**Background**

An online brand wants a first desktop filament printer for schools, hobbyists and home users. Ready-built machines come back bent by the carrier, and others are returned after failed first layers. This one ships as a kit that the buyer builds at home, and it must be repairable with single pieces sent by post. The maker runs a farm of filament printers and buys in its metalwork.

**Goals**

- Print PLA from 1.75 mm filament in a volume of 200 × 200 × 200 mm, with lines 0.4 wide and 0.2 high, nozzle at 205 °C.
- Move at 100 mm/s in the plane of a layer.
- Carry a finished print of 1 kg.
- Find the height of the print surface without the user's judgement.
- Hold the print head where it is when the power goes off.
- Print from an SD card, or from a computer by USB.
- Carry its own spool: 204 across, 52 wide, bore 53, with up to 1 kg of filament.

**Constraints**

- 6,000 machines a year.
- Parts and printing at most 150 euros a machine; tooling at most 20,000 euros in all.
- The farm's printers take pieces up to 210 mm each way.
- Space in use, with every moving part at its limits and the machine's own leads and tubes included: 480 wide, 480 deep, 700 high. The supply and USB cables are not counted.
- At most 6 kg with a part-used spool, without the supply.
- No rigid piece longer than 400 mm, for the parcel.
- Supply: an outside 12 V, 7 A adapter with a 5.5 × 2.5 barrel plug. The machine draws at most 60 W.
- Rooms of 15 to 30 °C.
- Built with hex keys and a small spanner, without soldering.

**Design reasoning**

## What 100 mm/s and a 1 kg print ask for

I take 2 m/s², which reaches 100 mm/s in 2.5 mm. The bed weighs about 0.5 kg, so with its print it needs 1.5 × 2 = 3 N plus friction. Loads are small; stiffness, cost and parcel length decide the design.

The 60 W limit rules out a heated bed. At 60 °C in a 25 °C room, a plate this size loses about 0.21 × 0.206 × 2 × 10 × 35 = 30 W, on top of 56 W for the rest. PLA sticks to a polycarbonate film instead.

## Which part moves

| Layout | At the brief's limits | Verdict |
|---|---|---|
| Bed moves in Y, beam rises in Z, head runs in X | Bed sweeps 420 mm; posts feel only the head, 0.2 kg | chosen |
| Bed sinks, head runs in X and Y on top | Posts feel the whole 0.9 kg beam | needs a braced frame |
| Delta | Arms near the 283 mm diagonal put the towers above 540 mm; a spool on top passes 700 | too tall |

Four 8 mm steel posts, up to 319 mm free and held only at the foot, give at least 4 × 3EI/L³ = 16 N/mm. The head's 0.4 N sways them 0.03 mm. The whole beam's 1.8 N would sway them 0.11 mm.

## Rods as frame and guides

A folded or extruded frame would still need eight guide rods. Four more rods turn those guides into the frame, which suits the 150 euro aim. There are two lengths: eight of 360 and four of 270.

- **Bed:** two rods 160 apart, with two tie rods below.
- **Beam:** four posts, 303 by 80 apart, and two X rods 80 apart.
- **Top:** two rods 48 apart, which also carry the spool stand.

The X rods span 240 mm between the carriages and bend under 0.01 mm from the head's weight. Each bed rod spans 337 mm. Half of bed and print, 7.4 N at mid-span, bends it FL³/48EI = 0.14 mm. Centred, that is less than a layer; a print over one rod puts 12.3 N on it and makes it 0.23 mm. It builds up slowly as the print grows, so I keep 8 mm rods and one bushing type.

## A narrow head, with the feeder left behind

The carriages leave 240 mm. The 34 mm head travels 203. A feeder motor 42.3 wide on the head would leave 197.7, and two bushings in line on each rod 192. So the feeder sits on the rear cross piece and pushes through a tube, and the head has one 24 mm bushing a rod. The price is more yaw play, and soft filaments that buckle in the tube.

A stainless neck, 2.8 outside and 2 inside over 2.15 mm, separates hot from cold. It passes 16 × 3.0 × 10⁻⁶ / 0.00215 × 155 = 3.5 W into a finned sink with its own fan. A second fan blows past the probe to the nozzle tip.

The inductive probe sits 1.2 above the tip. It senses aluminium at about 3.2 mm, through 0.5 mm of film, so it trips with the nozzle 1.5 above the sheet. A glass bed would not trip it.

## What each axis needs and has

| Axis | Needs | Has |
|---|---|---|
| X | 0.4 N plus drag of leads | 0.28 N m / 6.37 mm = 44 N |
| Y | 3 N plus friction | 44 N |
| Z | 9 N of beam and head | 2 × 2π × 0.2 × 0.091 / 0.00125 = 180 N |
| Feeder | to be tested | 0.28 N m / 5.55 mm = 50 N; pinch 40 N |

Torques are 0.7 of holding torque. The motors have no encoders, so the surplus is the guard against lost steps. Each belt is tensioned to 22 N a run, so its slack side stays tight up to 44 N.

For Z, plain M8 threaded rod with standard nuts costs far less than trapezoidal screws. Its lead angle is 3.2°, against a friction angle near 12°, so the beam stays up unpowered. One full step is 6.25 µm.

The Z motors are the flat 23 mm type. A 40 mm motor would lift the coupler tops from 53 to 70 mm, while the nut bosses come down to 57.

## Printing 22 shapes instead of moulding them

The plastic pieces have 22 shapes. At even 5,000 euros a mould that is 110,000 euros, against a budget of 20,000. The farm prints them; the longest is 188 mm. Lying rod bores get 45° roofs, and the idler fork, belt clamps and feeder lever are printed so that their loads run along the layers.

| Pieces | Material | Process |
|---|---|---|
| Feet, panels, brackets, corners, idler carriage, fork, bed holders, belt anchor and clamps, spool stand | PLA | filament printing |
| Console, rear cross piece, motor carriage, feeder | PETG | filament printing |
| Head shell and cover | ABS | filament printing |
| Rods | hardened shaft steel | cut, chamfered |
| Bed plate | aluminium 5052-H32 | laser cut, countersunk |
| Print sheet | polycarbonate film | die cut |
| Heat sink; heat break; nozzle | aluminium 6061-T6; stainless 303; brass | turned |
| Heater block | aluminium 6061-T6 | sawn, drilled, milled |
| Drive wheel | brass | turned, hobbed |
| Feeder spring | stainless 304 | coiled |
| Controller board | FR4 | board maker |

PETG goes where the 40 mm motors warm the plastic: an estimated 61 to 64 °C in a 25 °C room, against about 70 °C for PETG. ABS goes round the heater block.

Motors, LM8UU bushings, GT2 belts and pulleys, idlers, couplers, fans, probe, heater, switches and card reader are bought standard parts.

## Leads that move

The unheated bed carries no wires. The head's leads run in one wrap and hang in a loop at the left. A cable tie holds them and the X motor's leads on the left foot, so no pull reaches the board's plugs. The board lies under the bed, behind a 6.3 A fuse. The rocker switch cuts all drives and the heater.

## Building it on a kitchen table

1. Snap the bushings into holders and carriages; press in the nuts.
2. Push four rods into the console; thread on panels and feet; fit the board.
3. Slide on the bed and close the base with the rear cross piece.
4. Slide the Y belt's ends into their clamp and tension the belt with the screw at the back.
5. Build the head; join it with the X rods and carriages; fit and tension the X belt.
6. Stand the posts, lower the beam and run in the threaded rods.
7. Fit the top frame, clip on the stand and hang the spool.

The head opens with three cover screws and the one on the sink's neck. The spool lifts off by hand.

## Against the brief

| Target | Verdict |
|---|---|
| 200 mm cube | met in travel: 203, 214 and 215 mm, sheet 209 × 205; clearance of tall prints to the hanging leads to be tested |
| 100 mm/s; 0.4 × 0.2 lines | X and Y have 44 N for 0.4 and 3 N plus drag; feeding 8 mm³/s at 205 °C and print quality to be tested |
| 1 kg print | carried, with 0.14 mm of rod sag when centred, 0.23 over one rod; thicker bed rods if prints show it |
| Finds the surface | open: probe fitted, but nothing sets its height over the tip, so a stop or gauge must be added; repeatability and spread between probes to be tested |
| Holds unpowered | met in height, by the thread; sideways the head can still be pushed by hand; the brand is to be asked if that will do |
| Card and USB | fitted: SD reader in the left panel, USB-B on the board; printing from each to be tested, with firmware that starts a card's file without a screen |
| Spool | met: the axle's vanes span 49.6, inside the 53 bore; a full spool puts 7 × 5 / 50 = 0.7 MPa on its journals |
| 480 × 480 × 700 | met by the rigid parts: 365, 420 and 572; with the loops of leads and tube about 425 wide and 600 high by estimate, to be tested |
| 6 kg | met by estimate: 5.2 kg |
| Longest rigid piece 400 | met: 360 |
| Pieces within 210 | met: 188 |
| 60 W at 12 V | 4.7 A × 12 = 56 W by estimate; to be measured, with less motor current if over 60 |
| 15 to 30 °C | to be tested: adhesion at 15 °C; at 30 °C the warm PETG pieces reach 66 to 69 °C, so ABS if they creep |
| Hex keys, spanner, no soldering | met if the switches are packed with their leads attached; build time to be tested |
| 150 euros | not costed, due before release; served by dual-use rods, M8 threaded rod and the unheated bed |
| 20,000 euros of tooling | not costed, quotes to be got; served by printing instead of moulds |
| 6,000 a year | not shown: 29 × 6,000 = 174,000 printed pieces; the farm's hours to be worked out |
| Repair by post | no printed piece is glued; a buyer's repair to be tested |

Weak spots still open:

- The air spout's lip may reach 87 °C with the print fan off. ABS lasts to about 80 °C and softens near 100 °C. The lip needs a shield or more room from the block.
- The two Z motors share one driver and nothing links their screws. If one slips, the beam tilts. The kit needs a levelling gauge.
- The X rods have 0.6 mm of spare socket depth at each end, so screw tips, not the socket floors, hold the belt's pull. The rear rod takes 44 × 64 / 80 = 35 N. Shims must fill the gap, as plastic threads slacken.

design.py (build123d, millimetres) builds the pieces and their assembly, and ends with product, the parts list, where each made piece names the folder of its shop programs. Its other words: bodies: what moves as one, the first standing still; joins: how the copies of a body hold; joints: a tree, each at 0 in the pose drawn; holds_by: the pair that keeps a setting, or hand, or load; lifts_off: kept on by its weight, or free to be pulled out; flexible: thin and springy; couples: gears, screws, belts and cables; followers: pushed along until they touch; springs: their two ends; cables: drawn only; order: each copy with the way it comes from, and how far; show: about six seconds of the product at work; prop: only held or worked on; yearly: how many are made in a year; spec: the ratings, loads, sizes and flows of such a product; drives: what moves each axis; tools: tool points with their payload. Part 1 of 4:

FILE: design.py
"""Desktop filament printer with a rod frame: printed blocks on 8 mm rods, a moving bed and a Bowden feeder."""
from math import acos, atan2, copysign, cos, degrees, dist, pi, radians, sin, sqrt

from build123d import *


# ---- Standard parts
ROD_D, LONG_ROD, SHORT_ROD, ROD_CHAMFER = 8, 360, 270, 0.6
SOCKET_D, SOCKET_SPARE, ROD_WAY_D, LEAD_IN = 8.2, 0.6, 10, 0.5  # the spare depth lets the frame's width be set
PRESS, LIGHT_PRESS = 0.06, 0.02  # in printed plastic; the light one for small pins
ROOF_RISE = 0.4  # a bore that is printed lying has a roof at 45 degrees, this much higher than its circle
EDGE_BREAK, THREAD_CHAMFER, TAP_RUN_OUT = 0.3, 0.6, 2
BUSH_D, BUSH_L, BUSH_LIP, BUSH_LIP_D = 15, 24, 1.5, 12  # LM8UU
BUSH_GROOVE, BUSH_GROOVE_D, BEAD_H = (7.65, 8.75), 14.3, 0.3  # from its middle; a bead or barb of the seat snaps into the groove
M3, M3_PILOT, M3_CLEAR, M3_HEAD, M3_HEAD_H, M3_SINK = 3, 2.4, 3.4, 5.5, 3, 6.2
M3_NUT_AF, M3_NUT_H, M3_CSK_D = 5.5, 2.4, 6.72  # ISO 4032, ISO 10642
ROD_SCREW_L, CASE_SCREW_L, HEATER_SCREW_L, CLAMP_SCREW_L, AXLE_SCREW_L, FEEDER_SCREW_L = 6, 8, 10, 12, 20, 25
COVER_SCREW_L = CLAMP_SCREW_L
M2, M2_PILOT, M2_HEAD, M2_SINK, SWITCH_SCREW_L = 2, 1.6, 3.8, 4.4, 12
CLAMP_GAP, TIP_BITE = 1, 0.04  # a screw whose tip bears on a rod has room under its head, and is drawn into what it presses
M8, M8_PITCH, M8_NUT_AF, M8_NUT_H, M8_WAY_D = 8, 1.25, 13, 6.8, 9.2
MOTOR_W, MOTOR_CORNER, MOTOR_HOLES, MOTOR_TAP = 42.3, 4, 31, 5.5  # NEMA 17
PILOT_D, PILOT_H, PILOT_WAY, SHAFT_D, SHAFT_BORE, SHAFT_FLAT = 22, 2, 22.5, 5, 5.02, 2
MOTOR_L, FRONT_BELL, REAR_BELL, SHAFT_L = 40, 8, 11, 24
Z_MOTOR_L, Z_SHAFT_L, ROTOR_D = 23, 18, 26
MOTOR_PLUG, MOTOR_WALL, MOTOR_ROOM = (6, 16, 7), 4, 42.9
BELT_PITCH, BELT_W, BELT_BACK, BELT_TOOTH, BELT_CORD = 2, 6, 0.63, 0.75, 0.254  # GT2
PULLEY_TEETH, PULLEY_D, PULLEY_L, PULLEY_BELT, PULLEY_SCREW = 20, 16, 16, 5, 12.4
PITCH_R = PULLEY_TEETH * BELT_PITCH / (2 * pi)
PULLEY_R = PITCH_R - BELT_CORD
IDLER_D, IDLER_FLANGE, IDLER_W, IDLER_RING_D, IDLER_RING_L = 10, 13, 8.4, 5, 9
IDLER_R = IDLER_D / 2 + BELT_TOOTH
COUPLER_D, COUPLER_L, COUPLER_SCREWS = 19, 25, (5, 20)
FAN_W, FAN_T, FAN_HOLES, FAN_ROOM = 30, 10, 24, 0.2
SWITCH_L, SWITCH_W, SWITCH_H, PLUNGER_H, PLUNGER_D, SWITCH_PRESS = 19.8, 6.4, 10.2, 2.8, 2.6, 0.8
SWITCH_HOLES, SWITCH_HOLE_DOWN, SWITCH_HOLE_D = (-4.75, 4.75), 7.3, 2.35
ROCKER_HOLE = (12.8, 19.2)
BARREL_D, BARREL_L, PLUG_L, JACK_D, JACK_L, JACK_TAIL_D = 5.5, 9.5, 24, 12, 36, 5
FILAMENT_D, TUBE_D = 1.75, 4
BUTTON_W, BUTTON_T, BUTTON_D, BUTTON_OUT = 4.5, 3, 2.5, 2  # tactile push button
STRAP_W, STRAP_T, STRAP_LOCK = 2.5, 1, (4.5, 4.5, 3.5)  # cable tie

# ---- Base
FRONT_Y, REAR_Y, END_T, END_H = -187, 150, 15, 47  # inner faces of console and rear cross piece
END_FOOT, END_WIDE, END_KNEE, END_TOP = 88, 94, 9, 88.5  # half widths of their outline, and the knee's height
BASE_ROD_X, GUIDE_Z, TIE_Z = 80, 38, 9  # upper and lower rods
END_SOCKET = (LONG_ROD - (REAR_Y - FRONT_Y)) / 2
END_SCREW = 7
MOTOR_Z = 22
Y_MOTOR_X, Y_MOTOR_Y = -11, -179  # front face, axis
WINDOW_Z, WINDOW_SKIN = (5, 39), 1.5  # the Y motor shows through the console
Y_IDLER_Y, Y_IDLER_Z = 142, MOTOR_Z + MOTOR_HOLES / 2
Y_GUIDE_Y = Y_MOTOR_Y + MOTOR_HOLES / 2  # guide idler on the motor's upper screw
ROCKER_X, ROCKER_Z, ROCKER_WALL = -68, 21, 2
Y_SWITCH_X, Y_SWITCH_Z, Y_SWITCH_OUT = 28, 39, 11
JACK_X, JACK_Y, JACK_TURN, JACK_TILT = -68, 100, 135, 18  # the supply's plug lies on the lower rod; the socket's leads are tied to the foot
REAR_WINDOW, REAR_WINDOW_Z = (-72, -13), ((4, 21), (25, 44))
REAR_SLOTS, REAR_SLOT_Z = ((13, 19), (67, 73)), (20, 44)
FORK_W, FORK_H, FORK_YOKE, FORK_PLAY, FORK_SET, SHELF_Z = 20, 12, (7, 17), 0.25, 2.5, 18  # the fork slides 2.5 each way to tension the Y belt
E_MOTOR_X = 43
PANEL_H, PANEL_WALL, PANEL_KEY, PANEL_KEY_X, PANEL_KEY_Z = 27, 87, (3, 3, 6), 89, 20
BUTTON_X, BUTTON_Y, BUTTON_Z, CARD_Y, CARD_Z = -90, 39, 16, 79, 16  # y from the console
READER_X, READER, READER_HOLES, CARD_SOCKET, CARD_DISH = -91, (42, 31, 1.6), ((36, -12), (36, 12)), (28, 3), (33, 14)  # an SD card stands 3.5 out of the panel

# ---- Feet, with their origin on the Z screw
SCREW_X, POST_X, POST_Y, POST_Z = 132, 19.5, 40, 2
FOOT_H, FOOT_OUT, FOOT_IN, FOOT_END, FOOT_TIP, FOOT_BEVEL, FOOT_PLATE = 27, 34, -39, 48, 83, 5, 3.5
RAIL_IN, RAIL_H = -60, 19
FOOT_WINDOW = [(-8, 35), (25, 18), (25, 32), (19, 31), (12, 36), (12, 53), (-8, 63)]
FOOT_SLOT = [(FOOT_IN, -42), (-26, -48), (-18, -44), (-18, 63), (-30, 68), (FOOT_IN, 62)]
FOOT_LUGS, LUG_X, LUG_W, LUG_H = (70, -52), -68, 12, 4
RAIL_RELIEFS = ((-44, -12), (12, 58))  # the lower rod bears on three short lands
LOOM_AT, LOOM_W, LOOM_H, SUPPLY_LEAD_D = (-43.5, -27), 9.4, 4.3, 2  # the moving leads are tied down on the rail
POST_SCREW_Z, BRACKET_AT, BRACKET_POST_D, BRACKET_POST_H = 17, (-24, -55), 9, 21
BRACKET_W, BRACKET_T = 9, 4.4
COUPLER_Z, LEAD_SCREW_Z, LEAD_SCREW_L = 28, 42, 310

# ---- Controller board
BOARD_L, BOARD_W, BOARD_T, BOARD_R, BOARD_Z, BOARD_HOLE_D = 110, 76, 1.6, 3, 7, 3.2
BOARD_HOLES = [(x, y) for x in (-50, 50) for y in (-33, 33)]
XH_PITCH, XH_END, XH_W, XH_H = 2.5, 4.9, 5.8, 9.8  # JST XH header with its plug
VH_SIZE, VH_PIN, VH_HOLE_D = (7.9, 8.5, 14), (1.98, 0.55), 1.7  # JST VH
USB_SIZE, USB_LEG, USB_HOLE_D = (12, 16, 11), (6.02, 10.3), 2.3  # USB-B
SOCKETS = {  # ways, x, y, turn
    "supply": ("VH", -39, -31, 180), "card": (6, -23, -33, 0), "y motor": (4, 10, -33, 0), "y home": (2, 22, -33, 0),
    "z left": (4, -50, -16, 90), "x motor": (4, -50, 8.5, 90), "x home": (2, -50, -3.5, 90), "z right": (4, 50, 12, 90),
    "heater": ("VH", -39, 31, 0), "sink fan": (2, -28, 33, 0), "print fan": (2, -19, 33, 0), "thermistor": (2, -10, 33, 0),
    "probe": (3, -50, 21.5, 90), "e motor": (4, 32, 33, 0), "pause": (2, -9, -33, 0)}
DRIVERS = {"Z": (-36, -14.5, 0), "X": (-36, 8.5, 0), "Y": (14.5, -19.3, 90), "E": (32, 19.3, -90)}  # x, y, turn
DRIVER_SIZE, DRIVER_LIFT, DRIVER_CHIP, DRIVER_SINK = (15.2, 20.3, 1.6), 2.5, (5, 0.9), (9, 12)
USB_X, USB_Y = 36, -39  # the socket's mouth

# ---- Bed
BED_W, BED_L, BED_T, BED_R, BED_Y, BED_Z = 210, 206, 3, 2, -110, 56.5
SHEET_W, SHEET_L, SHEET_T = BED_W - 1, BED_L - 1, 0.5
HOLDER_Y, HOLDER_L, HOLDER_R, HOLDER_IN, HOLDER_T, HOLDER_LIP = (-50, 38), 26, 9.7, -21.5, 5, 2.3
HOLDER_SCREWS, NUT_SEAT, HOLDER_SET, HOLDER_SLIT = (-15, 15), 2.4, 0.5, 2
ANCHOR_X, ANCHOR_POST, ANCHOR_SCREWS = (-12, 33), 11, ((20, 0), (0, -45))
CLAMP_L, CLAMP_T, CLAMP_SCREW_OUT, CLAMP_SCREW_GAP, CLAMP_HEEL, CLAMP_TOE, CLAMP_BITE = 21, 3, 6.4, 14, 10, 4.5, 0.1
CLAMP_RIBS, CLAMP_RIB_W, CLAMP_RIB_H = 11, 0.8, 0.6
Y_HOME, X_HOME, Z_END = -5, -1, 195  # the controller uses 200 of each travel; 15 beyond it the head meets a top rod, and still clears corners and stand

# ---- Z carriages, with their origin on the Z screw at the height of the X rods
BEAM_Z, X_ROD_Y, CARRIAGE_IN = 98, 40, -12
X_ROD_SCREW = -4  # each end is locked from below
CARRIAGE_LOW, CARRIAGE_MID, CARRIAGE_TOP, NUT_BOSS_H, NUT_BOSS_R = -14, 13, 36, 7, 11
CARRIAGE_FRONT = [(CARRIAGE_IN, -47), (3, -59), (31, -46), (31, -36), (23.5, -30.5)]
CARRIAGE_REAR = [(31, 44), (20, 52), (CARRIAGE_IN, 50)]
IDLER_SIDE = [(0.5, -30.5), (0.5, -10), (6.5, -6), (6.5, 2), (29, 27)]
MOTOR_SIDE = [(11.5, -30.5), (11.5, 16), (17, 16), (17, 29), (24, 29), (30, 34)]
TOWER_IN, TOWER_FRONT, SLOPE_FOOT = 10, 27, 2
BELT_Y, BELT_WINDOW_Z = 24, (-10, 13, 24)
X_MOTOR_OUT, X_MOTOR_Y, X_MOTOR_Z, X_PLATE_R = 40, 12, 1, 29
X_MOTOR_SET, X_JACK_Y, X_JACK_THREAD = 1, 8, 9  # a jack screw pushes the motor this far each way to tension its belt
X_PLATE_T, X_SCREW_ROOM, X_RIB_T = 6.5, 6, 4  # each screw's head lies in a notch that is open to the plate's rim
X_RIBS = ((CARRIAGE_LOW, 34), (12.5, 52))  # under and over the belt: height, and how far out each reaches
SEAT_SLIT, NOTCH_W, NOTCH_Z = 1, 3, 9.5
TONGUE_L, TONGUE_TIP, TONGUE_T, TONGUE_GAP, TONGUE_ROOM = 7.5, 2, 0.9, 0.5, 1.5  # a springy tongue in each seat holds its bushing
X_IDLER_OUT, X_IDLER_Z, KEY_WAY_D = 9, X_MOTOR_Z + PULLEY_R - IDLER_R, 4
GUARD, GUARD_Y = [(24, 33), (38, 33), (58, 1), (53, -8), (24, CARRIAGE_LOW)], (40.5, 44)
X_SWITCH_Y, X_SWITCH_Z, X_SWITCH_OUT = -24, 4, 1

# ---- Top frame
TOP_Z, TOP_T, TOP_LEG, TOP_ROD_Y, TOP_ROD_DOWN, TOP_SCREW_X = 366, 20, 38, 24, 10, -6
TOP_PLAN = [(-21, 22), (13, 49), (29, 44.5)]
LEG_EDGE, LEG_SLOPE = ((29, -18), (7, -45)), 15  # the leg's lower inner edge, and how much longer it is at the top
HEAD_RELIEF = [(-21, 9, -TOP_T), (-5, 33, -TOP_T), (-21, 22, 4 - TOP_T)]  # a facet underneath clears the head's crest
POST_SCREWS_DOWN, SCREW_GUIDE_D = (30, 13), 11
ROD_NUT_OUT, SCREW_MOUTH = 4.3, 1  # each set screw runs in a trapped nut, this far from the rod's axis

# ---- Head, with its origin midway between the X rods
HEAD_X, HEAD_W, HEAD_SPLIT, HEAD_SKIN = -99, 34, -10, 1.8
HEAD_FRONT, HEAD_REAR, HEAD_TOP, HEAD_LOW = ((-51, -3), (-41, 46)), ((50.5, -2), (33, 57)), 46, -9
X_BELT_TOP = X_MOTOR_Z + PULLEY_R + BELT_BACK
HEAD_UNDER = [(46, HEAD_LOW), (34, HEAD_LOW), (30, -4), (30, X_BELT_TOP), (6, X_BELT_TOP), (5, -11), (-3.3, -11),
              (-3.3, 2), (-30.6, 2), (-30.6, -3), (-34, HEAD_LOW), (-46, HEAD_LOW)]
CREST, CREST_X, CREST_EDGE, CREST_TOE, CREST_BLUNT = ((19, 56), (33, 63)), 2, (50, 55), 4, 1.5  # the crest ends in a small flat
LOOM_X, LOOM_D, LOOM_Z = -4.5, 7, 53  # the channel grips the cable wrap
FRONT_FAN_Z, REAR_FAN_Z, GRILLE_R, ROD_SLOT = 29, 31, 14.5, 9
# The probe senses steel at 8 and aluminium at about 3.2, so it trips with the nozzle 1.5 above the sheet
NOZZLE_Y, SINK_TOP, PROBE_Y, PROBE_D, PROBE_L, PROBE_UP, PROBE_SCREW_Z, PROBE_PLAY = -15, 44, 11, 12, 62, 1.2, 39, 0.4
SINK_ROOM_Y, SINK_ROOM_X, SINK_FLOOR, WIRE_WAY_Y = (-28, -3.3), (-11.7, 12.5), 3.6, (-28, -21)
FAN_WAY_D, FAN_WAY_L, FAN_WAY_FOOT, EXHAUST_Y, EXHAUST_TOP = 28, 4, (-33, 13), -19.4, 28
PLENUM = [(19.8, 40), (26, 40), (33, 17), (19.8, 17)]
DUCT_Y, DUCT_Z, DUCT_WEB = (3.6, 20), (19, 30), 8  # a way on each side of the probe
DUCT_LEG = [(-1.7, 24), (-1.7, -10), (3.6, -10), (3.6, 30)]
# The spout turns the air forward, 25 degrees below level, under the heater block to the nozzle's tip
SPOUT = [(-3.3, -11), (-3.3, -16.4), (-2.5, -16.4), (2.2, -14.2), (5, -11)]
SPOUT_WAY = [(-1.7, -10), (-1.7, -11), (-3.3, -11.8), (-3.3, -15.2), (1.4, -13), (3.6, -10)]
COVER_SCREWS, COVER_SINK = ((-32.5, 7.5), (0.5, 40), (24, 12.5)), 1.5

# ---- Hot end, of the V6 pattern
SINK_D, SINK_L, SINK_CORE, FINS, FIN_T, FIN_PITCH = 22, 42.7, 10, 11, 1, 2.5
COLLAR_D, NECK_D, NECK_Z, COLLAR_Z = 16, 12, (33, 39), 30  # groove mount
TUBE_BORE, COLLET_D, COLLET_SEAT_D, COLLET_L = 4.2, 8, 7.92, 6.5
M7, M6, BREAK_COLD, BREAK_NECK, BREAK_HOT, BREAK_NECK_D, BREAK_SEAT, MELT_BORE = 7, 6, 14.8, 2.15, 5, 2.8, 4, 2
BREAK_THREAD, BREAK_NOSE_D = 11, 5.7  # the nose seats on the floor of the sink's bore
SINK_THREAD_L = BREAK_COLD - TAP_RUN_OUT
BLOCK_X, BLOCK_W, BLOCK_H = (-15.5, 8), 16, 12
HEATER_X, HEATER_Z, HEATER_D, HEATER_L, BLOCK_SLIT, PINCH_X = -7, 4.5, 6, 15, 1, -12.7
SENSOR_X, SENSOR_Z, SENSOR_D, SENSOR_BORE, SENSOR_L = 5.5, 5, 3, 3.1, 15
NOZZLE_THREAD, NOZZLE_RELIEF, NOZZLE_RELIEF_D, NOZZLE_HEX, NOZZLE_CONE = 6, 1.5, 4.8, 3, 2
NOZZLE_AF, NOZZLE_D, NOZZLE_CONE_D, NOZZLE_FLAT, ORIFICE, MELT_DEPTH = 7, 8, 4, 1, 0.4, 11
SINK_Z = SINK_TOP - SINK_L
BLOCK_Z = SINK_Z - BREAK_NECK - BLOCK_H
NOZZLE_L = NOZZLE_THREAD + NOZZLE_RELIEF + NOZZLE_HEX + NOZZLE_CONE
NOZZLE_Z = SINK_Z - BREAK_NECK - BREAK_HOT - NOZZLE_L
Z_HOME = BED_Z + BED_T + SHEET_T - BEAM_Z - NOZZLE_Z

# ---- Feeder, with its origin on the motor's axis at the rear cross piece's back
FEEDER = [(-22, -21), (25, -21), (25, 16), (15, 26), (-22, 26)]
FEEDER_ROOM = [(-11, -14.5), (11.5, -14.5), (14.5, -12), (26, -12), (26, 0), (23, 0), (23, 15.5), (14.5, 24), (-7, 24), (-7, 27), (-23, 27), (-23, 14), (-15, 14), (-7, 11.5), (-7, 1.5), (-11, -5.5)]
FEEDER_FLOOR, FEEDER_T, FEEDER_COVER_T, FEED_Y = 2, 13, 6, 8
WHEEL_MODULE, WHEEL_TEETH, WHEEL_Y, WHEEL_HUB_D, WHEEL_HUB_L, WHEEL_L = 0.3, 35, 0.5, 9.6, 4.5, 11.5
WHEEL_R = WHEEL_MODULE * (WHEEL_TEETH + 2) / 2
FEED_Z = WHEEL_R + FILAMENT_D / 2
ROLLER_D, ROLLER_W, ROLLER_RING_D, PIN_L = 10, 4, 5.2, 10  # bearing 623
ROLLER_Z = FEED_Z + FILAMENT_D / 2 + ROLLER_D / 2
PIVOT, PIVOT_D, PIVOT_R, LEVER_PLAY = (MOTOR_HOLES / 2, MOTOR_HOLES / 2), 6, 5.2, 0.3
LEVER = [(13, -11.5), (19, -11.5), (27, -10.5), (27, -1.7), (19, -1.7), (19, 15.5), (15, 19), (-10, 19), (-14, 25), (-20, 25), (-20, 15.5), (-15, 15.5), (-7, 13), (-4, 8.5), (12, 8.5)]
LEVER_TOE = [(12, -4), (10, -7), (10, -13.5), (10.6, -13.5)]  # the spring's seat
SPRING_D, SPRING_WIRE, SPRING_COILS, SPRING_FREE, SPRING_X, SPRING_Z, PEG_D, PEG_L = 6, 0.9, 11, 27, (-11, 10), -10.5, 3.8, 2.5  # 24 N, or 40 N on the filament
FITTING_THREAD, FITTING_HEX, FITTING_L, FITTING_WALL, FILAMENT_WAY = 6, 10, 10, 2, 2.4
FUNNEL_X, FUNNEL_D, FUNNEL_L = -7, 5.4, 4  # catches the filament's end behind the wheel
M6_CLEAR, M6_NUT_AF, M6_NUT_H = 6.4, 10, 3  # ISO 4035
FEEDER_SCREWS = [PIVOT, (-PIVOT[0], -PIVOT[1]), (PIVOT[0], -PIVOT[1])]
FEEDER_SEAT = FEEDER_SCREW_L - MOTOR_WALL - 4.4

# ---- Spool stand, with its origin at the height of the top rods
STAND_X, STAND_GAP, STAND_T, AXLE_Z, AXLE_D, AXLE_END = 60, 72, 9, 115.5, 8, 3
STAND_OUTER = [(48, 0), (49, 18), (42, 34), (32, 62), (26, 99), (16, AXLE_Z)]
STAND_INNER = [(41, 9), (41, 17), (35, 32), (25, 61), (19, 96), (11, AXLE_Z - 9)]
CLIP_T, CLIP_SLIT, CLIP_BARB, CLIP_LEAD, CLIP_GRIP = 1.1, 0.8, (3.3, -2.5), (4.8, -5), 0.03  # a springy jaw hooks under each top rod
TIE_W, TIE_H, TIE_END, TIE_GUSSET = 7, 9, 4, 5
SPOOL_X, SPOOL_D, SPOOL_W, SPOOL_BORE, SPOOL_DRUM, SPOOL_WALL, COIL_D = 68, 204, 52, 53, 106, 2.5, 148
SPOOL_RIBS, SPOOL_RIB_R = 36, (54, 63)
VANE_T, VANE_SPAN = 3, 49.6  # takes spools with bores from 50
SPOOL_HANG = (SPOOL_BORE - VANE_SPAN) / 2

E_MOTOR_Y = REAR_Y + END_T - MOTOR_WALL
Y_BELT_TOP = Y_IDLER_Z + IDLER_R + BELT_BACK
X_END = SCREW_X + CARRIAGE_IN - HEAD_X - HEAD_W / 2
Y_END = REAR_Y - BED_Y - HOLDER_Y[1] - HOLDER_L / 2
ROD_END = SHORT_ROD / 2 - SCREW_X
CUT = Mode.SUBTRACT


# ---- Features that many pieces share; each acts on the part that is being built
def across(axis, at):
    return {"x": Plane.YZ.offset(at), "y": Plane.XZ.offset(-at), "z": Plane.XY.offset(at)}[axis]


def prism(axis, outline, start, end, mode=Mode.ADD, radius=0):
    """An outline in the other two coordinates, extruded along the axis from start to end."""
    with BuildSketch(across(axis, start)) as profile:
        with BuildLine():
            Polyline(*outline, close=True)
        make_face()
        if radius:
            fillet(profile.vertices(), radius)
    extrude(profile.sketch, amount=end - start, dir=[float(axis == a) for a in "xyz"], mode=mode)


def block(x, y, z, mode=Mode.ADD):
    """A box between two values of each coordinate."""
    with Locations([tuple(sum(span) / 2 for span in (x, y, z))]):
        Box(*(abs(span[1] - span[0]) for span in (x, y, z)), mode=mode)


def barrel(axis, at, d, start, end, mode=Mode.ADD, lead_in=0):
    """A cylinder along the axis through the point at; a hole's mouth, at start, may have a lead-in."""
    origin = list(at)
    origin.insert("xyz".index(axis), start)
    way = [float(axis == a) * (1 if end > start else -1) for a in "xyz"]
    base = (Align.CENTER, Align.CENTER, Align.MIN)
    with Locations(Plane(origin=origin, z_dir=way)):
        Cylinder(d / 2, abs(end - start), align=base, mode=mode)
        if lead_in:
            Cone(d / 2 + lead_in, d / 2, lead_in, align=base, mode=mode)


def bore(axis, at, d, start, end, lead_in=0):
    barrel(axis, at, d, start, end, CUT, lead_in)


def slot(axis, at, d, start, end, play):
    """A hole along y or z that is drawn out along x, by play to each side."""
    with BuildSketch(across(axis, start)) as profile:
        with Locations(at):
            SlotCenterToCenter(2 * play, d)
    extrude(profile.sketch, amount=end - start, dir=[float(axis == a) for a in "xyz"], mode=CUT)


def roof(axis, at, d, start, end, up):
    """Raises a lying bore toward up, a direction in the other two coordinates, so that it is printed without support."""
    side, top = 0.98 * d / sqrt(8), d / 2 + ROOF_RISE
    half = [(side, 0), (side, side), (2 * side - top, top)]
    prism(axis, [(at[0] + u * up[1] + v * up[0], at[1] + v * up[1] - u * up[0]) for u, v in both_sides(half)], start, end, CUT)


def bead(plane):
    """Half a ring that snaps into the groove of a bushing, which lies along the plane's y and comes in from +y."""
    near, far = BUSH_GROOVE[0] + 0.05, BUSH_GROOVE[1] - 0.05
    with BuildSketch(plane) as section:
        Polygon((BUSH_D / 2, near), (BUSH_D / 2, far), (BUSH_D / 2 - BEAD_H, far - 0.6), (BUSH_D / 2 - BEAD_H, near), align=None)
    revolve(section.sketch, Axis(plane.origin, plane.y_dir), 180)


def rod_screw_hole(axis, at, rod, way, depth=12):
    """Pilot and counterbore for a screw whose tip bears on the rod that has its middle at rod."""
    seat = rod + way * (ROD_D / 2 + ROD_SCREW_L - CLAMP_GAP)
    bore(axis, at, M3_PILOT, rod, seat)
    bore(axis, at, M3_SINK, seat, seat + way * depth)


def facet(a, b, c, keep=Keep.BOTTOM):
    """Cuts along the plane through three points, and keeps what lies below (or above) it."""
    normal = (Vector(b) - Vector(a)).cross(Vector(c) - Vector(a))
    split(bisect_by=Plane(origin=a, z_dir=normal if normal.Z > 0 else -normal), keep=keep)


def turned(profile):
    """A half section (radius, z), revolved about z."""
    with BuildSketch(Plane.XZ) as section:
        with BuildLine():
            Polyline(*profile, close=True)
        make_face()
    revolve(section.sketch, Axis.Z)


def about(middle, size):
    return middle - size / 2, middle + size / 2


def hexagon(flats, at=(0, 0), turn=0):
    r = flats / sqrt(3)
    return [(at[0] + r * cos(radians(turn + 60 * k)), at[1] + r * sin(radians(turn + 60 * k))) for k in range(6)]


def octagon(width, corner, at=(0, 0), turn=0):
    """The outline of a motor: a square with cut corners."""
    a, b = width / 2, width / 2 - corner
    points = [Vector(a, v).rotate(Axis.Z, turn + 90 * k) for k in range(4) for v in (-b, b)]
    return [(at[0] + p.X, at[1] + p.Y) for p in points]


def both_sides(half):
    """An outline from its half, mirrored in the first coordinate."""
    return half + [(-u, v) for u, v in reversed(half)]


def switch_pocket(top, reach):
    """Seat for a microswitch under the plane top, with room for its lugs; its two screws come from the plane's +y, through reach."""
    side = SWITCH_W / 2
    with Locations(top):
        for length, depth in ((SWITCH_L + 0.4, SWITCH_H + 0.2), (SWITCH_L - 2, SWITCH_H + 6)):
            block(about(0, length), (-side, side + 0.3), (0, -depth), CUT)
        for x in SWITCH_HOLES:
            bore("y", (x, -SWITCH_HOLE_DOWN), M2_SINK, 0, reach)
            bore("y", (x, -SWITCH_HOLE_DOWN), M2_PILOT, 0, side - SWITCH_SCREW_L - 0.7)


# ---- Base
END_OUTLINE = both_sides([(END_FOOT, 0), (END_WIDE, END_KNEE), (END_TOP, END_H)])
BASE_RODS = [(side * BASE_ROD_X, z) for side in (-1, 1) for z in (GUIDE_Z, TIE_Z)]


def base_end(way):
    """What console and rear cross piece share: the outline and four rod sockets, each with its screw."""
    prism("y", END_OUTLINE, 0, way * END_T)
    for x, z in BASE_RODS:
        bore("y", (x, z), SOCKET_D, 0, way * (END_SOCKET + 0.1), LEAD_IN)
        rod_screw_hole("x", (way * END_SCREW, z), x, 1 if x > 0 else -1)


Y_SWITCH = Plane(origin=(Y_SWITCH_X, Y_SWITCH_OUT, Y_SWITCH_Z), x_dir=(-1, 0, 0), z_dir=(0, 1, 0))


def make_console():
    motor_y, plate = Y_MOTOR_Y - FRONT_Y, (Y_MOTOR_X, Y_MOTOR_X + MOTOR_WALL)
    screw_y, motor_x = Y_GUIDE_Y - FRONT_Y, (Y_MOTOR_X - MOTOR_L - 0.5, Y_MOTOR_X)
    with BuildPart() as console:
        base_end(-1)
        # The Y motor lies in a pocket and shows through the window
        prism("x", octagon(MOTOR_ROOM, MOTOR_CORNER, (motor_y, MOTOR_Z)), *motor_x, CUT)
        block(motor_x, (motor_y - MOTOR_W / 2 + MOTOR_CORNER, 0), (0, MOTOR_Z), CUT)
        block(motor_x, (-END_T, -END_T + 2 * WINDOW_SKIN), WINDOW_Z, CUT)
        # Forked motor plate, with a boss for the guide idler
        block(plate, (0, screw_y + 5), (0, 2 * MOTOR_Z))
        barrel("x", (screw_y, Y_IDLER_Z), IDLER_RING_D + 1, plate[1], -IDLER_RING_L / 2)
        bore("x", (motor_y, MOTOR_Z), PILOT_WAY, Y_MOTOR_X, Y_MOTOR_X + SHAFT_L + 1)
        block(plate, (motor_y, screw_y + 5), about(MOTOR_Z, PILOT_WAY), CUT)
        for z in about(MOTOR_Z, MOTOR_HOLES):
            bore("x", (screw_y, z), M3_CLEAR, Y_MOTOR_X, 0)
        # Rocker switch: cut-out for a 21 x 15 rocker in a thin wall
        block(about(ROCKER_X, ROCKER_HOLE[0]), (-END_T, 0), about(ROCKER_Z, ROCKER_HOLE[1]), CUT)
        block(about(ROCKER_X + 1, ROCKER_HOLE[0] + 2), (-END_T + ROCKER_WALL, 0), about(ROCKER_Z, ROCKER_HOLE[1] + 3), CUT)
        # Home switch, with its leads going down behind the console
        block(about(Y_SWITCH_X, SWITCH_L + 6), (0, Y_SWITCH_OUT), (Y_SWITCH_Z - 11, Y_SWITCH_Z + 6))
        switch_pocket(Y_SWITCH, 6)
        block(about(Y_SWITCH_X, SWITCH_L - 2), (-8, 0), (MOTOR_Z - 6, Y_SWITCH_Z), CUT)
        for side in (-1, 1):  # keyways for the side panels
            block(about(side * PANEL_KEY_X, PANEL_KEY[0] + 0.3), (-PANEL_KEY[1] - 0.3, 0), about(PANEL_KEY_Z, PANEL_KEY[2] + 0.3), CUT)
    return console.part


def make_rear_cross_piece():
    idler_y, fork_z = Y_IDLER_Y - REAR_Y, about(Y_IDLER_Z, FORK_H + 2 * FORK_PLAY)
    with BuildPart() as rear:
        base_end(1)
        for z in REAR_WINDOW_Z:
            block(REAR_WINDOW, (0, END_T), z, CUT)
        for x in REAR_SLOTS:
            block(x, (0, END_T), REAR_SLOT_Z, CUT)
        # Feeder motor, let in from the front
        block(about(E_MOTOR_X, MOTOR_ROOM), (0, END_T - MOTOR_WALL), (0, MOTOR_Z + MOTOR_ROOM / 2), CUT)
        bore("y", (E_MOTOR_X, MOTOR_Z), PILOT_WAY, END_T - MOTOR_WALL, END_T, LEAD_IN)
        for x, z in FEEDER_SCREWS:
            bore("y", (E_MOTOR_X + x, MOTOR_Z + z), M3_CLEAR, 0, END_T)
        # The idler's fork slides on two brackets and in a pocket; a screw from the back draws it in
        block(about(0, FORK_W + 2 * FORK_PLAY), (0, idler_y + FORK_YOKE[1] + FORK_SET), fork_z, CUT)
        bore("y", (0, Y_IDLER_Z), M3_CLEAR, 0, END_T)
        for side in (-1, 1):
            prism("x", [(0, SHELF_Z), (0, fork_z[0]), (idler_y - 3, fork_z[0]), (idler_y - 3, fork_z[0] - 1.5)], side * IDLER_RING_L / 2, side * FORK_W / 2)
    return rear.part


def make_idler_fork():
    """Its origin is the middle of the Y belt's rear idler."""
    with BuildPart() as fork:
        block(about(0, FORK_W), (-FORK_H / 2, FORK_YOKE[1]), about(0, FORK_H))
        chamfer(fork.edges().filter_by(Axis.X).group_by(Axis.Y)[0], 2.5)
        chamfer(fork.faces().sort_by(Axis.Y)[-1].edges(), LEAD_IN)
        block(about(0, IDLER_RING_L), (-FORK_H, FORK_YOKE[0]), about(0, FORK_H), CUT)
        bore("x", (0, 0), M3_CLEAR, -FORK_W / 2, 0)
        bore("x", (0, 0), M3_PILOT, 0, FORK_W / 2)
        bore("y", (0, 0), M3_PILOT, FORK_YOKE[1], FORK_YOKE[0], LEAD_IN)
    return fork.part


PANEL_L = -FOOT_TIP - FRONT_Y


def side_panel(side):
    """The wall between console and foot; its groove wraps the lower rod."""
    top = END_WIDE - (END_WIDE - END_TOP) * (PANEL_H - END_KNEE) / (END_H - END_KNEE)
    section = [(BASE_ROD_X - 2.5, 0), (END_FOOT, 0), (END_WIDE, END_KNEE), (top, PANEL_H), (PANEL_WALL, PANEL_H), (PANEL_WALL, CARD_Z + 2), (BASE_ROD_X + 2, CARD_Z - 1), (BASE_ROD_X - 2.5, CARD_Z - 1)]
    prism("y", [(side * x, z) for x, z in section], 0, PANEL_L - 0.2)
    block(about(side * PANEL_KEY_X, PANEL_KEY[0]), (-PANEL_KEY[1], 0), about(PANEL_KEY_Z, PANEL_KEY[2]))
    bore("y", (side * BASE_ROD_X, TIE_Z), SOCKET_D, 0, PANEL_L, LEAD_IN)


def make_right_panel():
    with BuildPart() as panel:
        side_panel(1)
    return panel.part


def make_left_panel():
    socket_top, reader_y = CARD_Z + READER[2] + CARD_SOCKET[1], about(CARD_Y, READER[1] + 0.6)
    with BuildPart() as panel:
        side_panel(-1)
        # The pause button sits on the floor of its pocket; its leads pass through
        block((-END_WIDE, BUTTON_X), about(BUTTON_Y, BUTTON_W - PRESS), about(BUTTON_Z, BUTTON_W - PRESS), CUT)
        bore("x", (BUTTON_Y, BUTTON_Z), BUTTON_D, BUTTON_X, 0)
        # Shelf for the card reader, whose nose looks through the wall into a finger dish
        block((-PANEL_WALL, READER_X + READER[0]), reader_y, (CARD_Z - 2.5, CARD_Z))
        block((-PANEL_WALL, 0), reader_y, (CARD_Z, PANEL_H), CUT)
        for x, y in READER_HOLES:
            barrel("z", (READER_X + x, CARD_Y + y), 7, 0, CARD_Z)
            bore("z", (READER_X + x, CARD_Y + y), M3_PILOT, CARD_Z, CARD_Z - CASE_SCREW_L)
        block((-END_WIDE, -PANEL_WALL), reader_y, (CARD_Z, socket_top + 0.4), CUT)
        block((-END_WIDE, -PANEL_WALL - 2), about(CARD_Y, CARD_DISH[0]), about(CARD_Z + 1, CARD_DISH[1]), CUT)
    return panel.part


Z_MOTOR_FACE = FOOT_H - FOOT_PLATE
HOLE_R = MOTOR_HOLES / sqrt(2)


def make_foot():
    rod_x = BASE_ROD_X - SCREW_X
    with BuildPart() as foot:
        prism("z", [(FOOT_IN, -FOOT_TIP), (FOOT_OUT, -FOOT_END), (FOOT_OUT, FOOT_END), (FOOT_IN, FOOT_TIP)], 0, FOOT_H)
        prism("y", [(FOOT_OUT - FOOT_BEVEL, 0), (FOOT_OUT, 0), (FOOT_OUT, FOOT_BEVEL)], -FOOT_TIP, FOOT_TIP, CUT)
        for side in (-1, 1):
            prism("z", [(x, side * y) for x, y in FOOT_WINDOW], 0, FOOT_H, CUT)
            bore("z", (POST_X, side * POST_Y), SOCKET_D, FOOT_H, POST_Z, LEAD_IN)
            rod_screw_hole("x", (side * POST_Y, POST_SCREW_Z), POST_X, 1)
        prism("z", FOOT_SLOT, 0, FOOT_H, CUT)
        # Motor seat (NEMA 17, turned by 45 degrees) with a way for its plug
        prism("z", octagon(MOTOR_ROOM, MOTOR_CORNER, turn=45), 0, Z_MOTOR_FACE, CUT)
        prism("z", [(-7, 21), (-21, 7), (-29, 15), (-15, 29)], 0, Z_MOTOR_FACE, CUT)
        bore("z", (0, 0), PILOT_WAY, Z_MOTOR_FACE, FOOT_H, LEAD_IN)
        for y in (-HOLE_R, HOLE_R):
            bore("z", (0, y), M3_CLEAR, Z_MOTOR_FACE, FOOT_H)
        # Low rail on the lower rod, with two lugs for cable ties
        block((RAIL_IN, FOOT_IN), (-FOOT_TIP, FOOT_TIP), (0, RAIL_H))
        for y in FOOT_LUGS:
            block((LUG_X, RAIL_IN), about(y, LUG_W), (RAIL_H - LUG_H, RAIL_H))
            barrel("z", (LUG_X, y), LUG_W, RAIL_H - LUG_H, RAIL_H)
            bore("z", (LUG_X, y), M3, 0, RAIL_H)
        bore("y", (rod_x, TIE_Z), SOCKET_D, -FOOT_TIP, 0, LEAD_IN)
        bore("y", (rod_x, TIE_Z), SOCKET_D, FOOT_TIP, 0, LEAD_IN)
        roof("y", (rod_x, TIE_Z), SOCKET_D, -FOOT_TIP, FOOT_TIP, (0, -1))
        for y in RAIL_RELIEFS:
            block(about(rod_x, SOCKET_D + 1), y, (0, TIE_Z + SOCKET_D / 2 + 0.5), CUT)
        rod_screw_hole("z", (rod_x, 0), TIE_Z, 1)
        # Way for the tie that holds the moving leads down on the rail
        strap_x = about(LOOM_AT[0], STRAP_W + 0.5)
        block(strap_x, about(LOOM_AT[1], LOOM_W + 2 * STRAP_T + 1.2), (0, RAIL_H), CUT)
        block(strap_x, about(LOOM_AT[1], LOOM_W), (STRAP_T + 0.6, RAIL_H))
        # Seat for the board bracket
        block((RAIL_IN, BRACKET_AT[0]), about(BRACKET_AT[1], BRACKET_W + 0.4), (0, TIE_Z), CUT)
        bore("z", BRACKET_AT, BRACKET_POST_D + 0.4, 0, BRACKET_POST_H)
        bore("z", BRACKET_AT, M3_CLEAR, BRACKET_POST_H, FOOT_H)
        bore("z", BRACKET_AT, M3_SINK, FOOT_H, FOOT_H - M3_HEAD_H)
    return foot.part


def make_board_bracket():
    """Reaches from under a foot to two corners of the board; its origin is the foot's."""
    bar_x, bar_y = BOARD_HOLES[-1][0] - SCREW_X, BOARD_HOLES[-1][1]
    with BuildPart() as bracket:
        block((bar_x - BRACKET_W / 2, BRACKET_AT[0]), about(BRACKET_AT[1], BRACKET_W), (0, BRACKET_T))
        block(about(bar_x, BRACKET_W), (BRACKET_AT[1], bar_y + BRACKET_W / 2), (0, BRACKET_T - 1))
        barrel("z", BRACKET_AT, BRACKET_POST_D, 0, BRACKET_POST_H)
        bore("z", BRACKET_AT, M3_PILOT, BRACKET_POST_H, BRACKET_POST_H - COVER_SCREW_L + 2)
        for y in (-bar_y, bar_y):
            barrel("z", (bar_x, y), 7, 0, BOARD_Z)
            bore("z", (bar_x, y), M3_PILOT, BOARD_Z, 0)
    return bracket.part


def make_controller_board():
    with BuildPart() as board:
        with BuildSketch():
            RectangleRounded(BOARD_L, BOARD_W, BOARD_R)
            with Locations(BOARD_HOLES):
                Circle(BOARD_HOLE_D / 2, mode=CUT)
            with Locations([Pos(x, y) * Rot(Z=turn) * Pos(side * VH_PIN[0], VH_PIN[1]) for ways, x, y, turn in SOCKETS.values() if ways == "VH" for side in (-1, 1)]):
                Circle(VH_HOLE_D / 2, mode=CUT)
            with Locations([(USB_X + side * USB_LEG[0], USB_Y + USB_LEG[1]) for side in (-1, 1)]):
                Circle(USB_HOLE_D / 2, mode=CUT)
        extrude(amount=BOARD_T)
    return board.part


def guide_rod(length):
    with BuildPart() as rod:
        barrel("z", (0, 0), ROD_D, 0, length)
        chamfer(rod.edges().filter_by(GeomType.CIRCLE), ROD_CHAMFER)
    return rod.part


def make_long_rod():
    return guide_rod(LONG_ROD)


def make_short_rod():
    return guide_rod(SHORT_ROD)


# ---- Bed
BED_SCREWS = [(side * (BASE_ROD_X + x), y) for side in (-1, 1) for y in HOLDER_Y for x in HOLDER_SCREWS] + list(ANCHOR_SCREWS)
ANCHOR_FRONT = FRONT_Y + Y_SWITCH_OUT + PLUNGER_H - SWITCH_PRESS - BED_Y - Y_HOME


def make_bed_plate():
    with BuildPart() as plate:
        with BuildSketch():
            RectangleRounded(BED_W, BED_L, BED_R)
        extrude(amount=BED_T)
        with Locations([(x, y, BED_T) for x, y in BED_SCREWS]):
            CounterSinkHole(M3_CLEAR / 2, M3_CSK_D / 2, counter_sink_angle=90)
    return plate.part


def make_print_sheet():
    with BuildPart() as sheet:
        with BuildSketch():
            RectangleRounded(SHEET_W, SHEET_L, BED_R)
        extrude(amount=SHEET_T)
    return sheet.part


def nut_trap(at, top):
    """A screw's slot from the face at top, and below it a trap that grips the nut by two flats: the piece finds its place before the screws are tightened."""
    slot("z", at, M3_CLEAR, top, top - HOLDER_T, HOLDER_SET)
    prism("z", [(at[0] + x + copysign(HOLDER_SET, x), at[1] + y) for x, y in hexagon(M3_NUT_AF - PRESS)], top - HOLDER_T, top - NUT_SEAT, CUT)


def make_bushing_holder():
    top, edge, r = BED_Z - GUIDE_Z, BED_W / 2 - BASE_ROD_X + HOLDER_SET + 0.2, HOLDER_R
    section = [(-4, -r), (4, -r), (r, -4), (r, top - HOLDER_T), (edge + HOLDER_LIP, top - HOLDER_T), (edge + HOLDER_LIP, top + 1),
               (edge, top + 1), (edge, top), (HOLDER_IN, top), (HOLDER_IN, top - HOLDER_T), (-r, top - HOLDER_T), (-r, -4)]
    with BuildPart() as holder:
        prism("y", section, *about(0, HOLDER_L))
        bore("y", (0, 0), BUSH_D - PRESS, HOLDER_L / 2, -BUSH_L / 2, LEAD_IN)
        bore("y", (0, 0), BUSH_LIP_D, 0, -HOLDER_L / 2)
        # The seat is slit, so that its two jaws spring on the bushing and their bead snaps into its groove
        bead(Plane.XY)
        block(about(0, HOLDER_SLIT), about(0, HOLDER_L), (-r, 0), CUT)
        for x in HOLDER_SCREWS:
            nut_trap((x, 0), top)
    return holder.part


def make_belt_anchor():
    """Its origin is the middle of the bed's underside. The finger presses the home switch."""
    low, finger = Y_BELT_TOP - BED_Z, about(Y_SWITCH_X, 10)
    plan = [(ANCHOR_X[0], ANCHOR_POST), (ANCHOR_X[0], -ANCHOR_POST), (-6, -51), (finger[0], ANCHOR_FRONT), (ANCHOR_X[1], ANCHOR_FRONT), (ANCHOR_X[1], -20), (25, ANCHOR_POST)]
    with BuildPart() as anchor:
        prism("z", plan, -HOLDER_T, 0)
        block((ANCHOR_X[0], CLAMP_TOE + 1), about(0, 2 * ANCHOR_POST), (low, 0))
        block(finger, (ANCHOR_FRONT, ANCHOR_FRONT + 7), (Y_SWITCH_Z - 3 - BED_Z, 0))
        for at in ANCHOR_SCREWS:
            nut_trap(at, 0)
        for y in about(0, CLAMP_SCREW_GAP):
            bore("z", (-CLAMP_SCREW_OUT, y), M3_PILOT, low, low + CLAMP_SCREW_L - 3)
    return anchor.part


CLAMP_H = BELT_BACK + BELT_TOOTH + CLAMP_T


def make_belt_clamp():
    """With the face above it forms a ribbed slot, which takes each end of a belt from the side and locks its teeth; the belt runs along x."""
    jaw = CLAMP_BITE - BELT_BACK - BELT_TOOTH
    section = [(-CLAMP_HEEL, 0), (-BELT_W / 2 - 0.3, 0), (-BELT_W / 2 - 0.3, jaw), (CLAMP_TOE - 1, jaw), (CLAMP_TOE, jaw - 0.6), (CLAMP_TOE, -CLAMP_H), (-CLAMP_HEEL, -CLAMP_H)]
    with BuildPart() as clamp:
        prism("x", section, *about(0, CLAMP_L))
        with GridLocations(BELT_PITCH, 0, CLAMP_RIBS, 1):
            block(about(0, CLAMP_RIB_W), about(0, BELT_W + 0.6), (jaw, jaw + CLAMP_RIB_H))
        bore("z", (0, PROBE_Y - BELT_Y), PROBE_D + 0.4, -CLAMP_H, 0)
        for x in about(0, CLAMP_SCREW_GAP):
            bore("z", (x, -CLAMP_SCREW_OUT), M3_CLEAR, -CLAMP_H, 0)
    return clamp.part


# ---- Z carriages
NUT_Z = CARRIAGE_LOW - NUT_BOSS_H + 0.2
Z_BUSHES = [(-POST_Y, CARRIAGE_LOW + BUSH_LIP), (POST_Y, CARRIAGE_LOW + BUSH_LIP), (POST_Y, CARRIAGE_LOW + BUSH_LIP + BUSH_L)]


def carriage_body(side, flank):
    """A faceted tower at the rear, on a low block that runs to the front post, with the nut's boss below."""
    plan = [(side * x, y) for x, y in CARRIAGE_FRONT + flank + CARRIAGE_REAR]
    prism("z", plan, CARRIAGE_MID, CARRIAGE_TOP)
    facet((0, SLOPE_FOOT, CARRIAGE_MID), (1, SLOPE_FOOT, CARRIAGE_MID), (0, TOWER_FRONT, CARRIAGE_TOP))
    facet((side * CARRIAGE_IN, 0, CARRIAGE_MID), (side * CARRIAGE_IN, 1, CARRIAGE_MID), (side * TOWER_IN, 0, CARRIAGE_TOP))
    facet((side * CARRIAGE_IN, 8, CARRIAGE_MID), (side * TOWER_IN, TOWER_FRONT + 8, CARRIAGE_TOP), (side * (TOWER_IN + 6), TOWER_FRONT, CARRIAGE_TOP))
    prism("z", plan, CARRIAGE_LOW, CARRIAGE_MID)
    prism("z", hexagon(NUT_BOSS_R * sqrt(3)), CARRIAGE_LOW - NUT_BOSS_H, CARRIAGE_LOW + 3)


def seat_tongue(side, y, middle):
    """A tongue hangs in a pocket of the seat's wall and bends along its layers; its barb snaps into the bushing's lower groove."""
    way, tip = copysign(1, y), middle - BUSH_GROOVE[1] + 0.05
    face, root = y + way * BUSH_D / 2, tip + TONGUE_L
    room, crest, eaves = about(face, way * 2 * TONGUE_ROOM), face - way * BEAD_H, POST_X + TONGUE_TIP / 2 + TONGUE_GAP

    def outline(gap):
        half, low = TONGUE_TIP / 2 + gap, tip - gap
        return [(side * (POST_X + u), z) for u, z in ((half, low), (-half, low), (low - root - half, root), (half, root))]

    prism("y", outline(TONGUE_GAP), *room, CUT)
    prism("z", [(side * eaves, room[0]), (side * eaves, room[1]), (side * (eaves + 2 * TONGUE_ROOM), room[0])], tip - TONGUE_GAP, root, CUT)
    prism("y", outline(0), face, face + way * TONGUE_T)
    prism("x", [(face, tip), (crest, tip), (crest, tip + 0.4), (face, tip + 1)], *about(side * POST_X, TONGUE_TIP))

def carriage_bores(side):
    for y, top in ((-POST_Y, CARRIAGE_MID), (POST_Y, CARRIAGE_TOP)):
        bore("z", (side * POST_X, y), BUSH_D - PRESS, top, CARRIAGE_LOW + BUSH_LIP, LEAD_IN)
        bore("z", (side * POST_X, y), BUSH_LIP_D, CARRIAGE_LOW, 0)
    for y, z in Z_BUSHES:
        seat_tongue(side, y, z + BUSH_L / 2)
    # Each seat rises to a slit in its outer wall, so that it needs no support and its two jaws spring on the bushings
    for y in (-POST_Y, POST_Y):
        for d, low in ((BUSH_LIP_D, CARRIAGE_LOW), (BUSH_D, CARRIAGE_LOW + BUSH_LIP)):
            a = 0.98 * d / sqrt(8)
            half = [(a, a), (SEAT_SLIT / 2, 2 * a - SEAT_SLIT / 2), (SEAT_SLIT / 2, BUSH_D)]
            prism("z", [(side * (POST_X + v), y + u) for u, v in both_sides(half)], low, CARRIAGE_TOP, CUT)
    for y in (-X_ROD_Y, X_ROD_Y):
        bore("x", (y, 0), SOCKET_D, side * CARRIAGE_IN, side * (ROD_END + SOCKET_SPARE), LEAD_IN)
        rod_screw_hole("z", (side * X_ROD_SCREW, y), 0, -1)
    bore("z", (0, 0), M8_WAY_D, NUT_Z, CARRIAGE_TOP)
    roof("z", (0, 0), M8_WAY_D, NUT_Z, CARRIAGE_TOP, (side, 0))
    prism("z", hexagon(M8_NUT_AF - PRESS, turn=30), CARRIAGE_LOW - NUT_BOSS_H, NUT_Z + M8_NUT_H, CUT)
    low, eaves, ridge = BELT_WINDOW_Z
    front, back = about(BELT_Y, IDLER_RING_L)
    prism("x", [(front, low), (back, low), (back, eaves), (BELT_Y, ridge), (front, eaves)], side * CARRIAGE_IN, side * X_MOTOR_OUT, CUT)


def make_idler_carriage():
    axle, seat = (X_IDLER_OUT, X_IDLER_Z), BELT_Y - IDLER_RING_L / 2 - 5
    with BuildPart() as carriage:
        carriage_body(1, IDLER_SIDE)
        carriage_bores(1)
        bore("y", axle, M3_PILOT, BELT_Y, seat + AXLE_SCREW_L + 0.7)
        bore("y", axle, M3_CLEAR, seat, BELT_Y)
        bore("y", axle, M3_SINK, seat, IDLER_SIDE[1][1])
        bore("y", axle, KEY_WAY_D, CARRIAGE_FRONT[1][1], IDLER_SIDE[1][1])  # the key reaches the axle through the front block
        block((CARRIAGE_IN, 0), about(0, NOTCH_W), (NOTCH_Z, CARRIAGE_TOP), CUT)  # notch beside the screw
    return carriage.part


X_MOTOR_SCREWS = [(-X_MOTOR_OUT, X_MOTOR_Z + HOLE_R), (-X_MOTOR_OUT - HOLE_R, X_MOTOR_Z), (-X_MOTOR_OUT, X_MOTOR_Z - HOLE_R)]
X_JACK_TIP = (MOTOR_W - MOTOR_CORNER) / sqrt(2) - X_MOTOR_OUT
X_SWITCH_FACE = -CARRIAGE_IN + X_SWITCH_OUT
X_SWITCH = Plane(origin=(X_SWITCH_FACE, X_SWITCH_Y, X_SWITCH_Z), x_dir=(0, -1, 0), z_dir=(1, 0, 0))


def make_motor_carriage():
    x, z, r = -X_MOTOR_OUT, X_MOTOR_Z, X_PLATE_R
    plate, jaw = (X_MOTOR_Y, X_MOTOR_Y + X_PLATE_T), PILOT_WAY / 2 / sqrt(2)
    outline = [(x - r + 2, z - 4), (x - r + 2, z + 4), (x - 4, z + r - 2), (x + 18, z + r - 2), (-8, 20), (-8, CARRIAGE_LOW), (x + 17, CARRIAGE_LOW), (x + 4, z - r + 2), (x - 4, z - r + 2)]
    with BuildPart() as carriage:
        carriage_body(-1, MOTOR_SIDE)
        prism("y", outline, *plate)
        prism("y", [(-u, v) for u, v in GUARD], *GUARD_Y)
        carriage_bores(-1)
        for low, out in X_RIBS:  # they tie the plate to the tower against the belt's pull
            prism("z", [(-12, plate[0] + 1), (-out, plate[0] + 1), (-out, plate[1]), (-25, 30), (-12, 30)], low, low + X_RIB_T)
        # Motor seat (NEMA 17), open toward the lower outside so that the motor goes in with its pulley
        slot("y", (x, z), PILOT_WAY, *plate, X_MOTOR_SET)
        jaws = [(x - X_MOTOR_SET - jaw, z + jaw), (x + X_MOTOR_SET + jaw, z - jaw)]
        prism("y", jaws + [(u - r, v - r) for u, v in reversed(jaws)], *plate, CUT)
        for at in X_MOTOR_SCREWS:
            slot("y", at, M3_CLEAR, *plate, X_MOTOR_SET)
        for turn in (0, 90, 180):
            notch = [Vector(u, HOLE_R - X_SCREW_ROOM + abs(u)).rotate(Axis.Z, turn) for u in (-r / 2, 0, r / 2)]
            prism("y", [(x + p.X, z + p.Y) for p in notch], X_MOTOR_Y + MOTOR_WALL, plate[1], CUT)
        slot("y", X_MOTOR_SCREWS[0], KEY_WAY_D, *GUARD_Y, X_MOTOR_SET)
        # The jack screw bears on the motor's corner and takes the belt's pull off the slots
        jack, flank = (X_JACK_Y, z), -MOTOR_SIDE[0][0]
        bore("x", jack, M3_PILOT, flank, flank + X_JACK_THREAD)
        bore("x", jack, M3_CLEAR, flank + X_JACK_THREAD, -CARRIAGE_IN)
        bore("x", jack, M3_SINK, X_JACK_TIP + AXLE_SCREW_L - X_MOTOR_SET - CLAMP_GAP, -CARRIAGE_IN)
        # Home switch, with its leads going down
        switch_pocket(X_SWITCH, X_SWITCH_Z - CARRIAGE_LOW)
        block((X_SWITCH_FACE - SWITCH_H - 6, X_SWITCH_FACE - SWITCH_H - 1), about(X_SWITCH_Y - 2, 10), (CARRIAGE_LOW, X_SWITCH_Z), CUT)
    return carriage.part


# ---- Top frame
def corner_block(side):
    plan = [(side * x, y) for x, y in TOP_PLAN + [(x, -y) for x, y in reversed(TOP_PLAN)]]
    (x0, y0), (x1, y1) = LEG_EDGE
    nut_back = ROD_NUT_OUT + M3_NUT_H
    prism("z", plan, -TOP_LEG, -TOP_T)
    facet((side * x0, y0, -TOP_LEG), (side * x1, y1, -TOP_LEG), (side * x0, y0 + LEG_SLOPE, -TOP_T), Keep.TOP)
    prism("z", plan, -TOP_T, 0)
    facet(*((side * x, y, z) for x, y, z in HEAD_RELIEF), Keep.TOP)
    for way, low, down in zip((-1, 1), (TOP_LEG, TOP_T), POST_SCREWS_DOWN):
        bore("z", (side * POST_X, way * POST_Y), SOCKET_D, -low, POST_Z + LONG_ROD - TOP_Z, LEAD_IN)
        bore("x", (way * POST_Y, -down), M3_CLEAR, side * TOP_PLAN[2][0], side * POST_X, SCREW_MOUTH)
        trap = hexagon(M3_NUT_AF - PRESS, (way * POST_Y, -down), 30)
        prism("x", trap[:3] + [(u, -low) for u, _ in (trap[2], trap[0])], side * POST_X, side * (POST_X + nut_back), CUT)
        socket = side * TOP_PLAN[0][0], side * (ROD_END + SOCKET_SPARE)
        bore("x", (way * TOP_ROD_Y, -TOP_ROD_DOWN), SOCKET_D, *socket)
        roof("x", (way * TOP_ROD_Y, -TOP_ROD_DOWN), SOCKET_D, *socket, (0, -1))
        screw = side * TOP_SCREW_X, way * TOP_ROD_Y
        bore("z", screw, M3_CLEAR, 0, -TOP_ROD_DOWN, SCREW_MOUTH)
        prism("z", hexagon(M3_NUT_AF - PRESS, screw), -TOP_ROD_DOWN, nut_back - TOP_ROD_DOWN, CUT)
        prism("z", hexagon(M3_NUT_AF + 0.4, screw), -TOP_LEG, -TOP_ROD_DOWN, CUT)  # the nut comes in from below, ahead of the rod
    bore("z", (0, 0), SCREW_GUIDE_D, -TOP_LEG, -TOP_T / 2)  # loose guide for the screw's top


def make_right_corner():
    with BuildPart() as corner:
        corner_block(1)
    return corner.part


def make_left_corner():
    with BuildPart() as corner:
        corner_block(-1)
    return corner.part


# ---- Head
def fan_plane(face, z, way):
    """The plane of the head's slanted front or rear face at a fan's axis; its z points outward."""
    (y0, z0), (y1, z1) = face
    return Plane(origin=(0, y0 + (y1 - y0) * (z - z0) / (z1 - z0), z), x_dir=(1, 0, 0), z_dir=(0, way * (z1 - z0), -way * (y1 - y0)))


FAN_PLANES = [fan_plane(HEAD_FRONT, FRONT_FAN_Z, -1), fan_plane(HEAD_REAR, REAR_FAN_Z, 1)]
HEAD_SIDES = about(0, HEAD_W)
HEAD_INSIDE = about(0, FAN_W + 2 * FAN_ROOM)
NECK = about(SINK_Z + sum(NECK_Z) / 2, NECK_Z[1] - NECK_Z[0] - 0.2)  # the land that stands in the sink's groove
SPOUT_Y = SPOUT[0][0], SPOUT[-1][0]
NECK_SCREW = (NOZZLE_Y, sum(NECK) / 2)
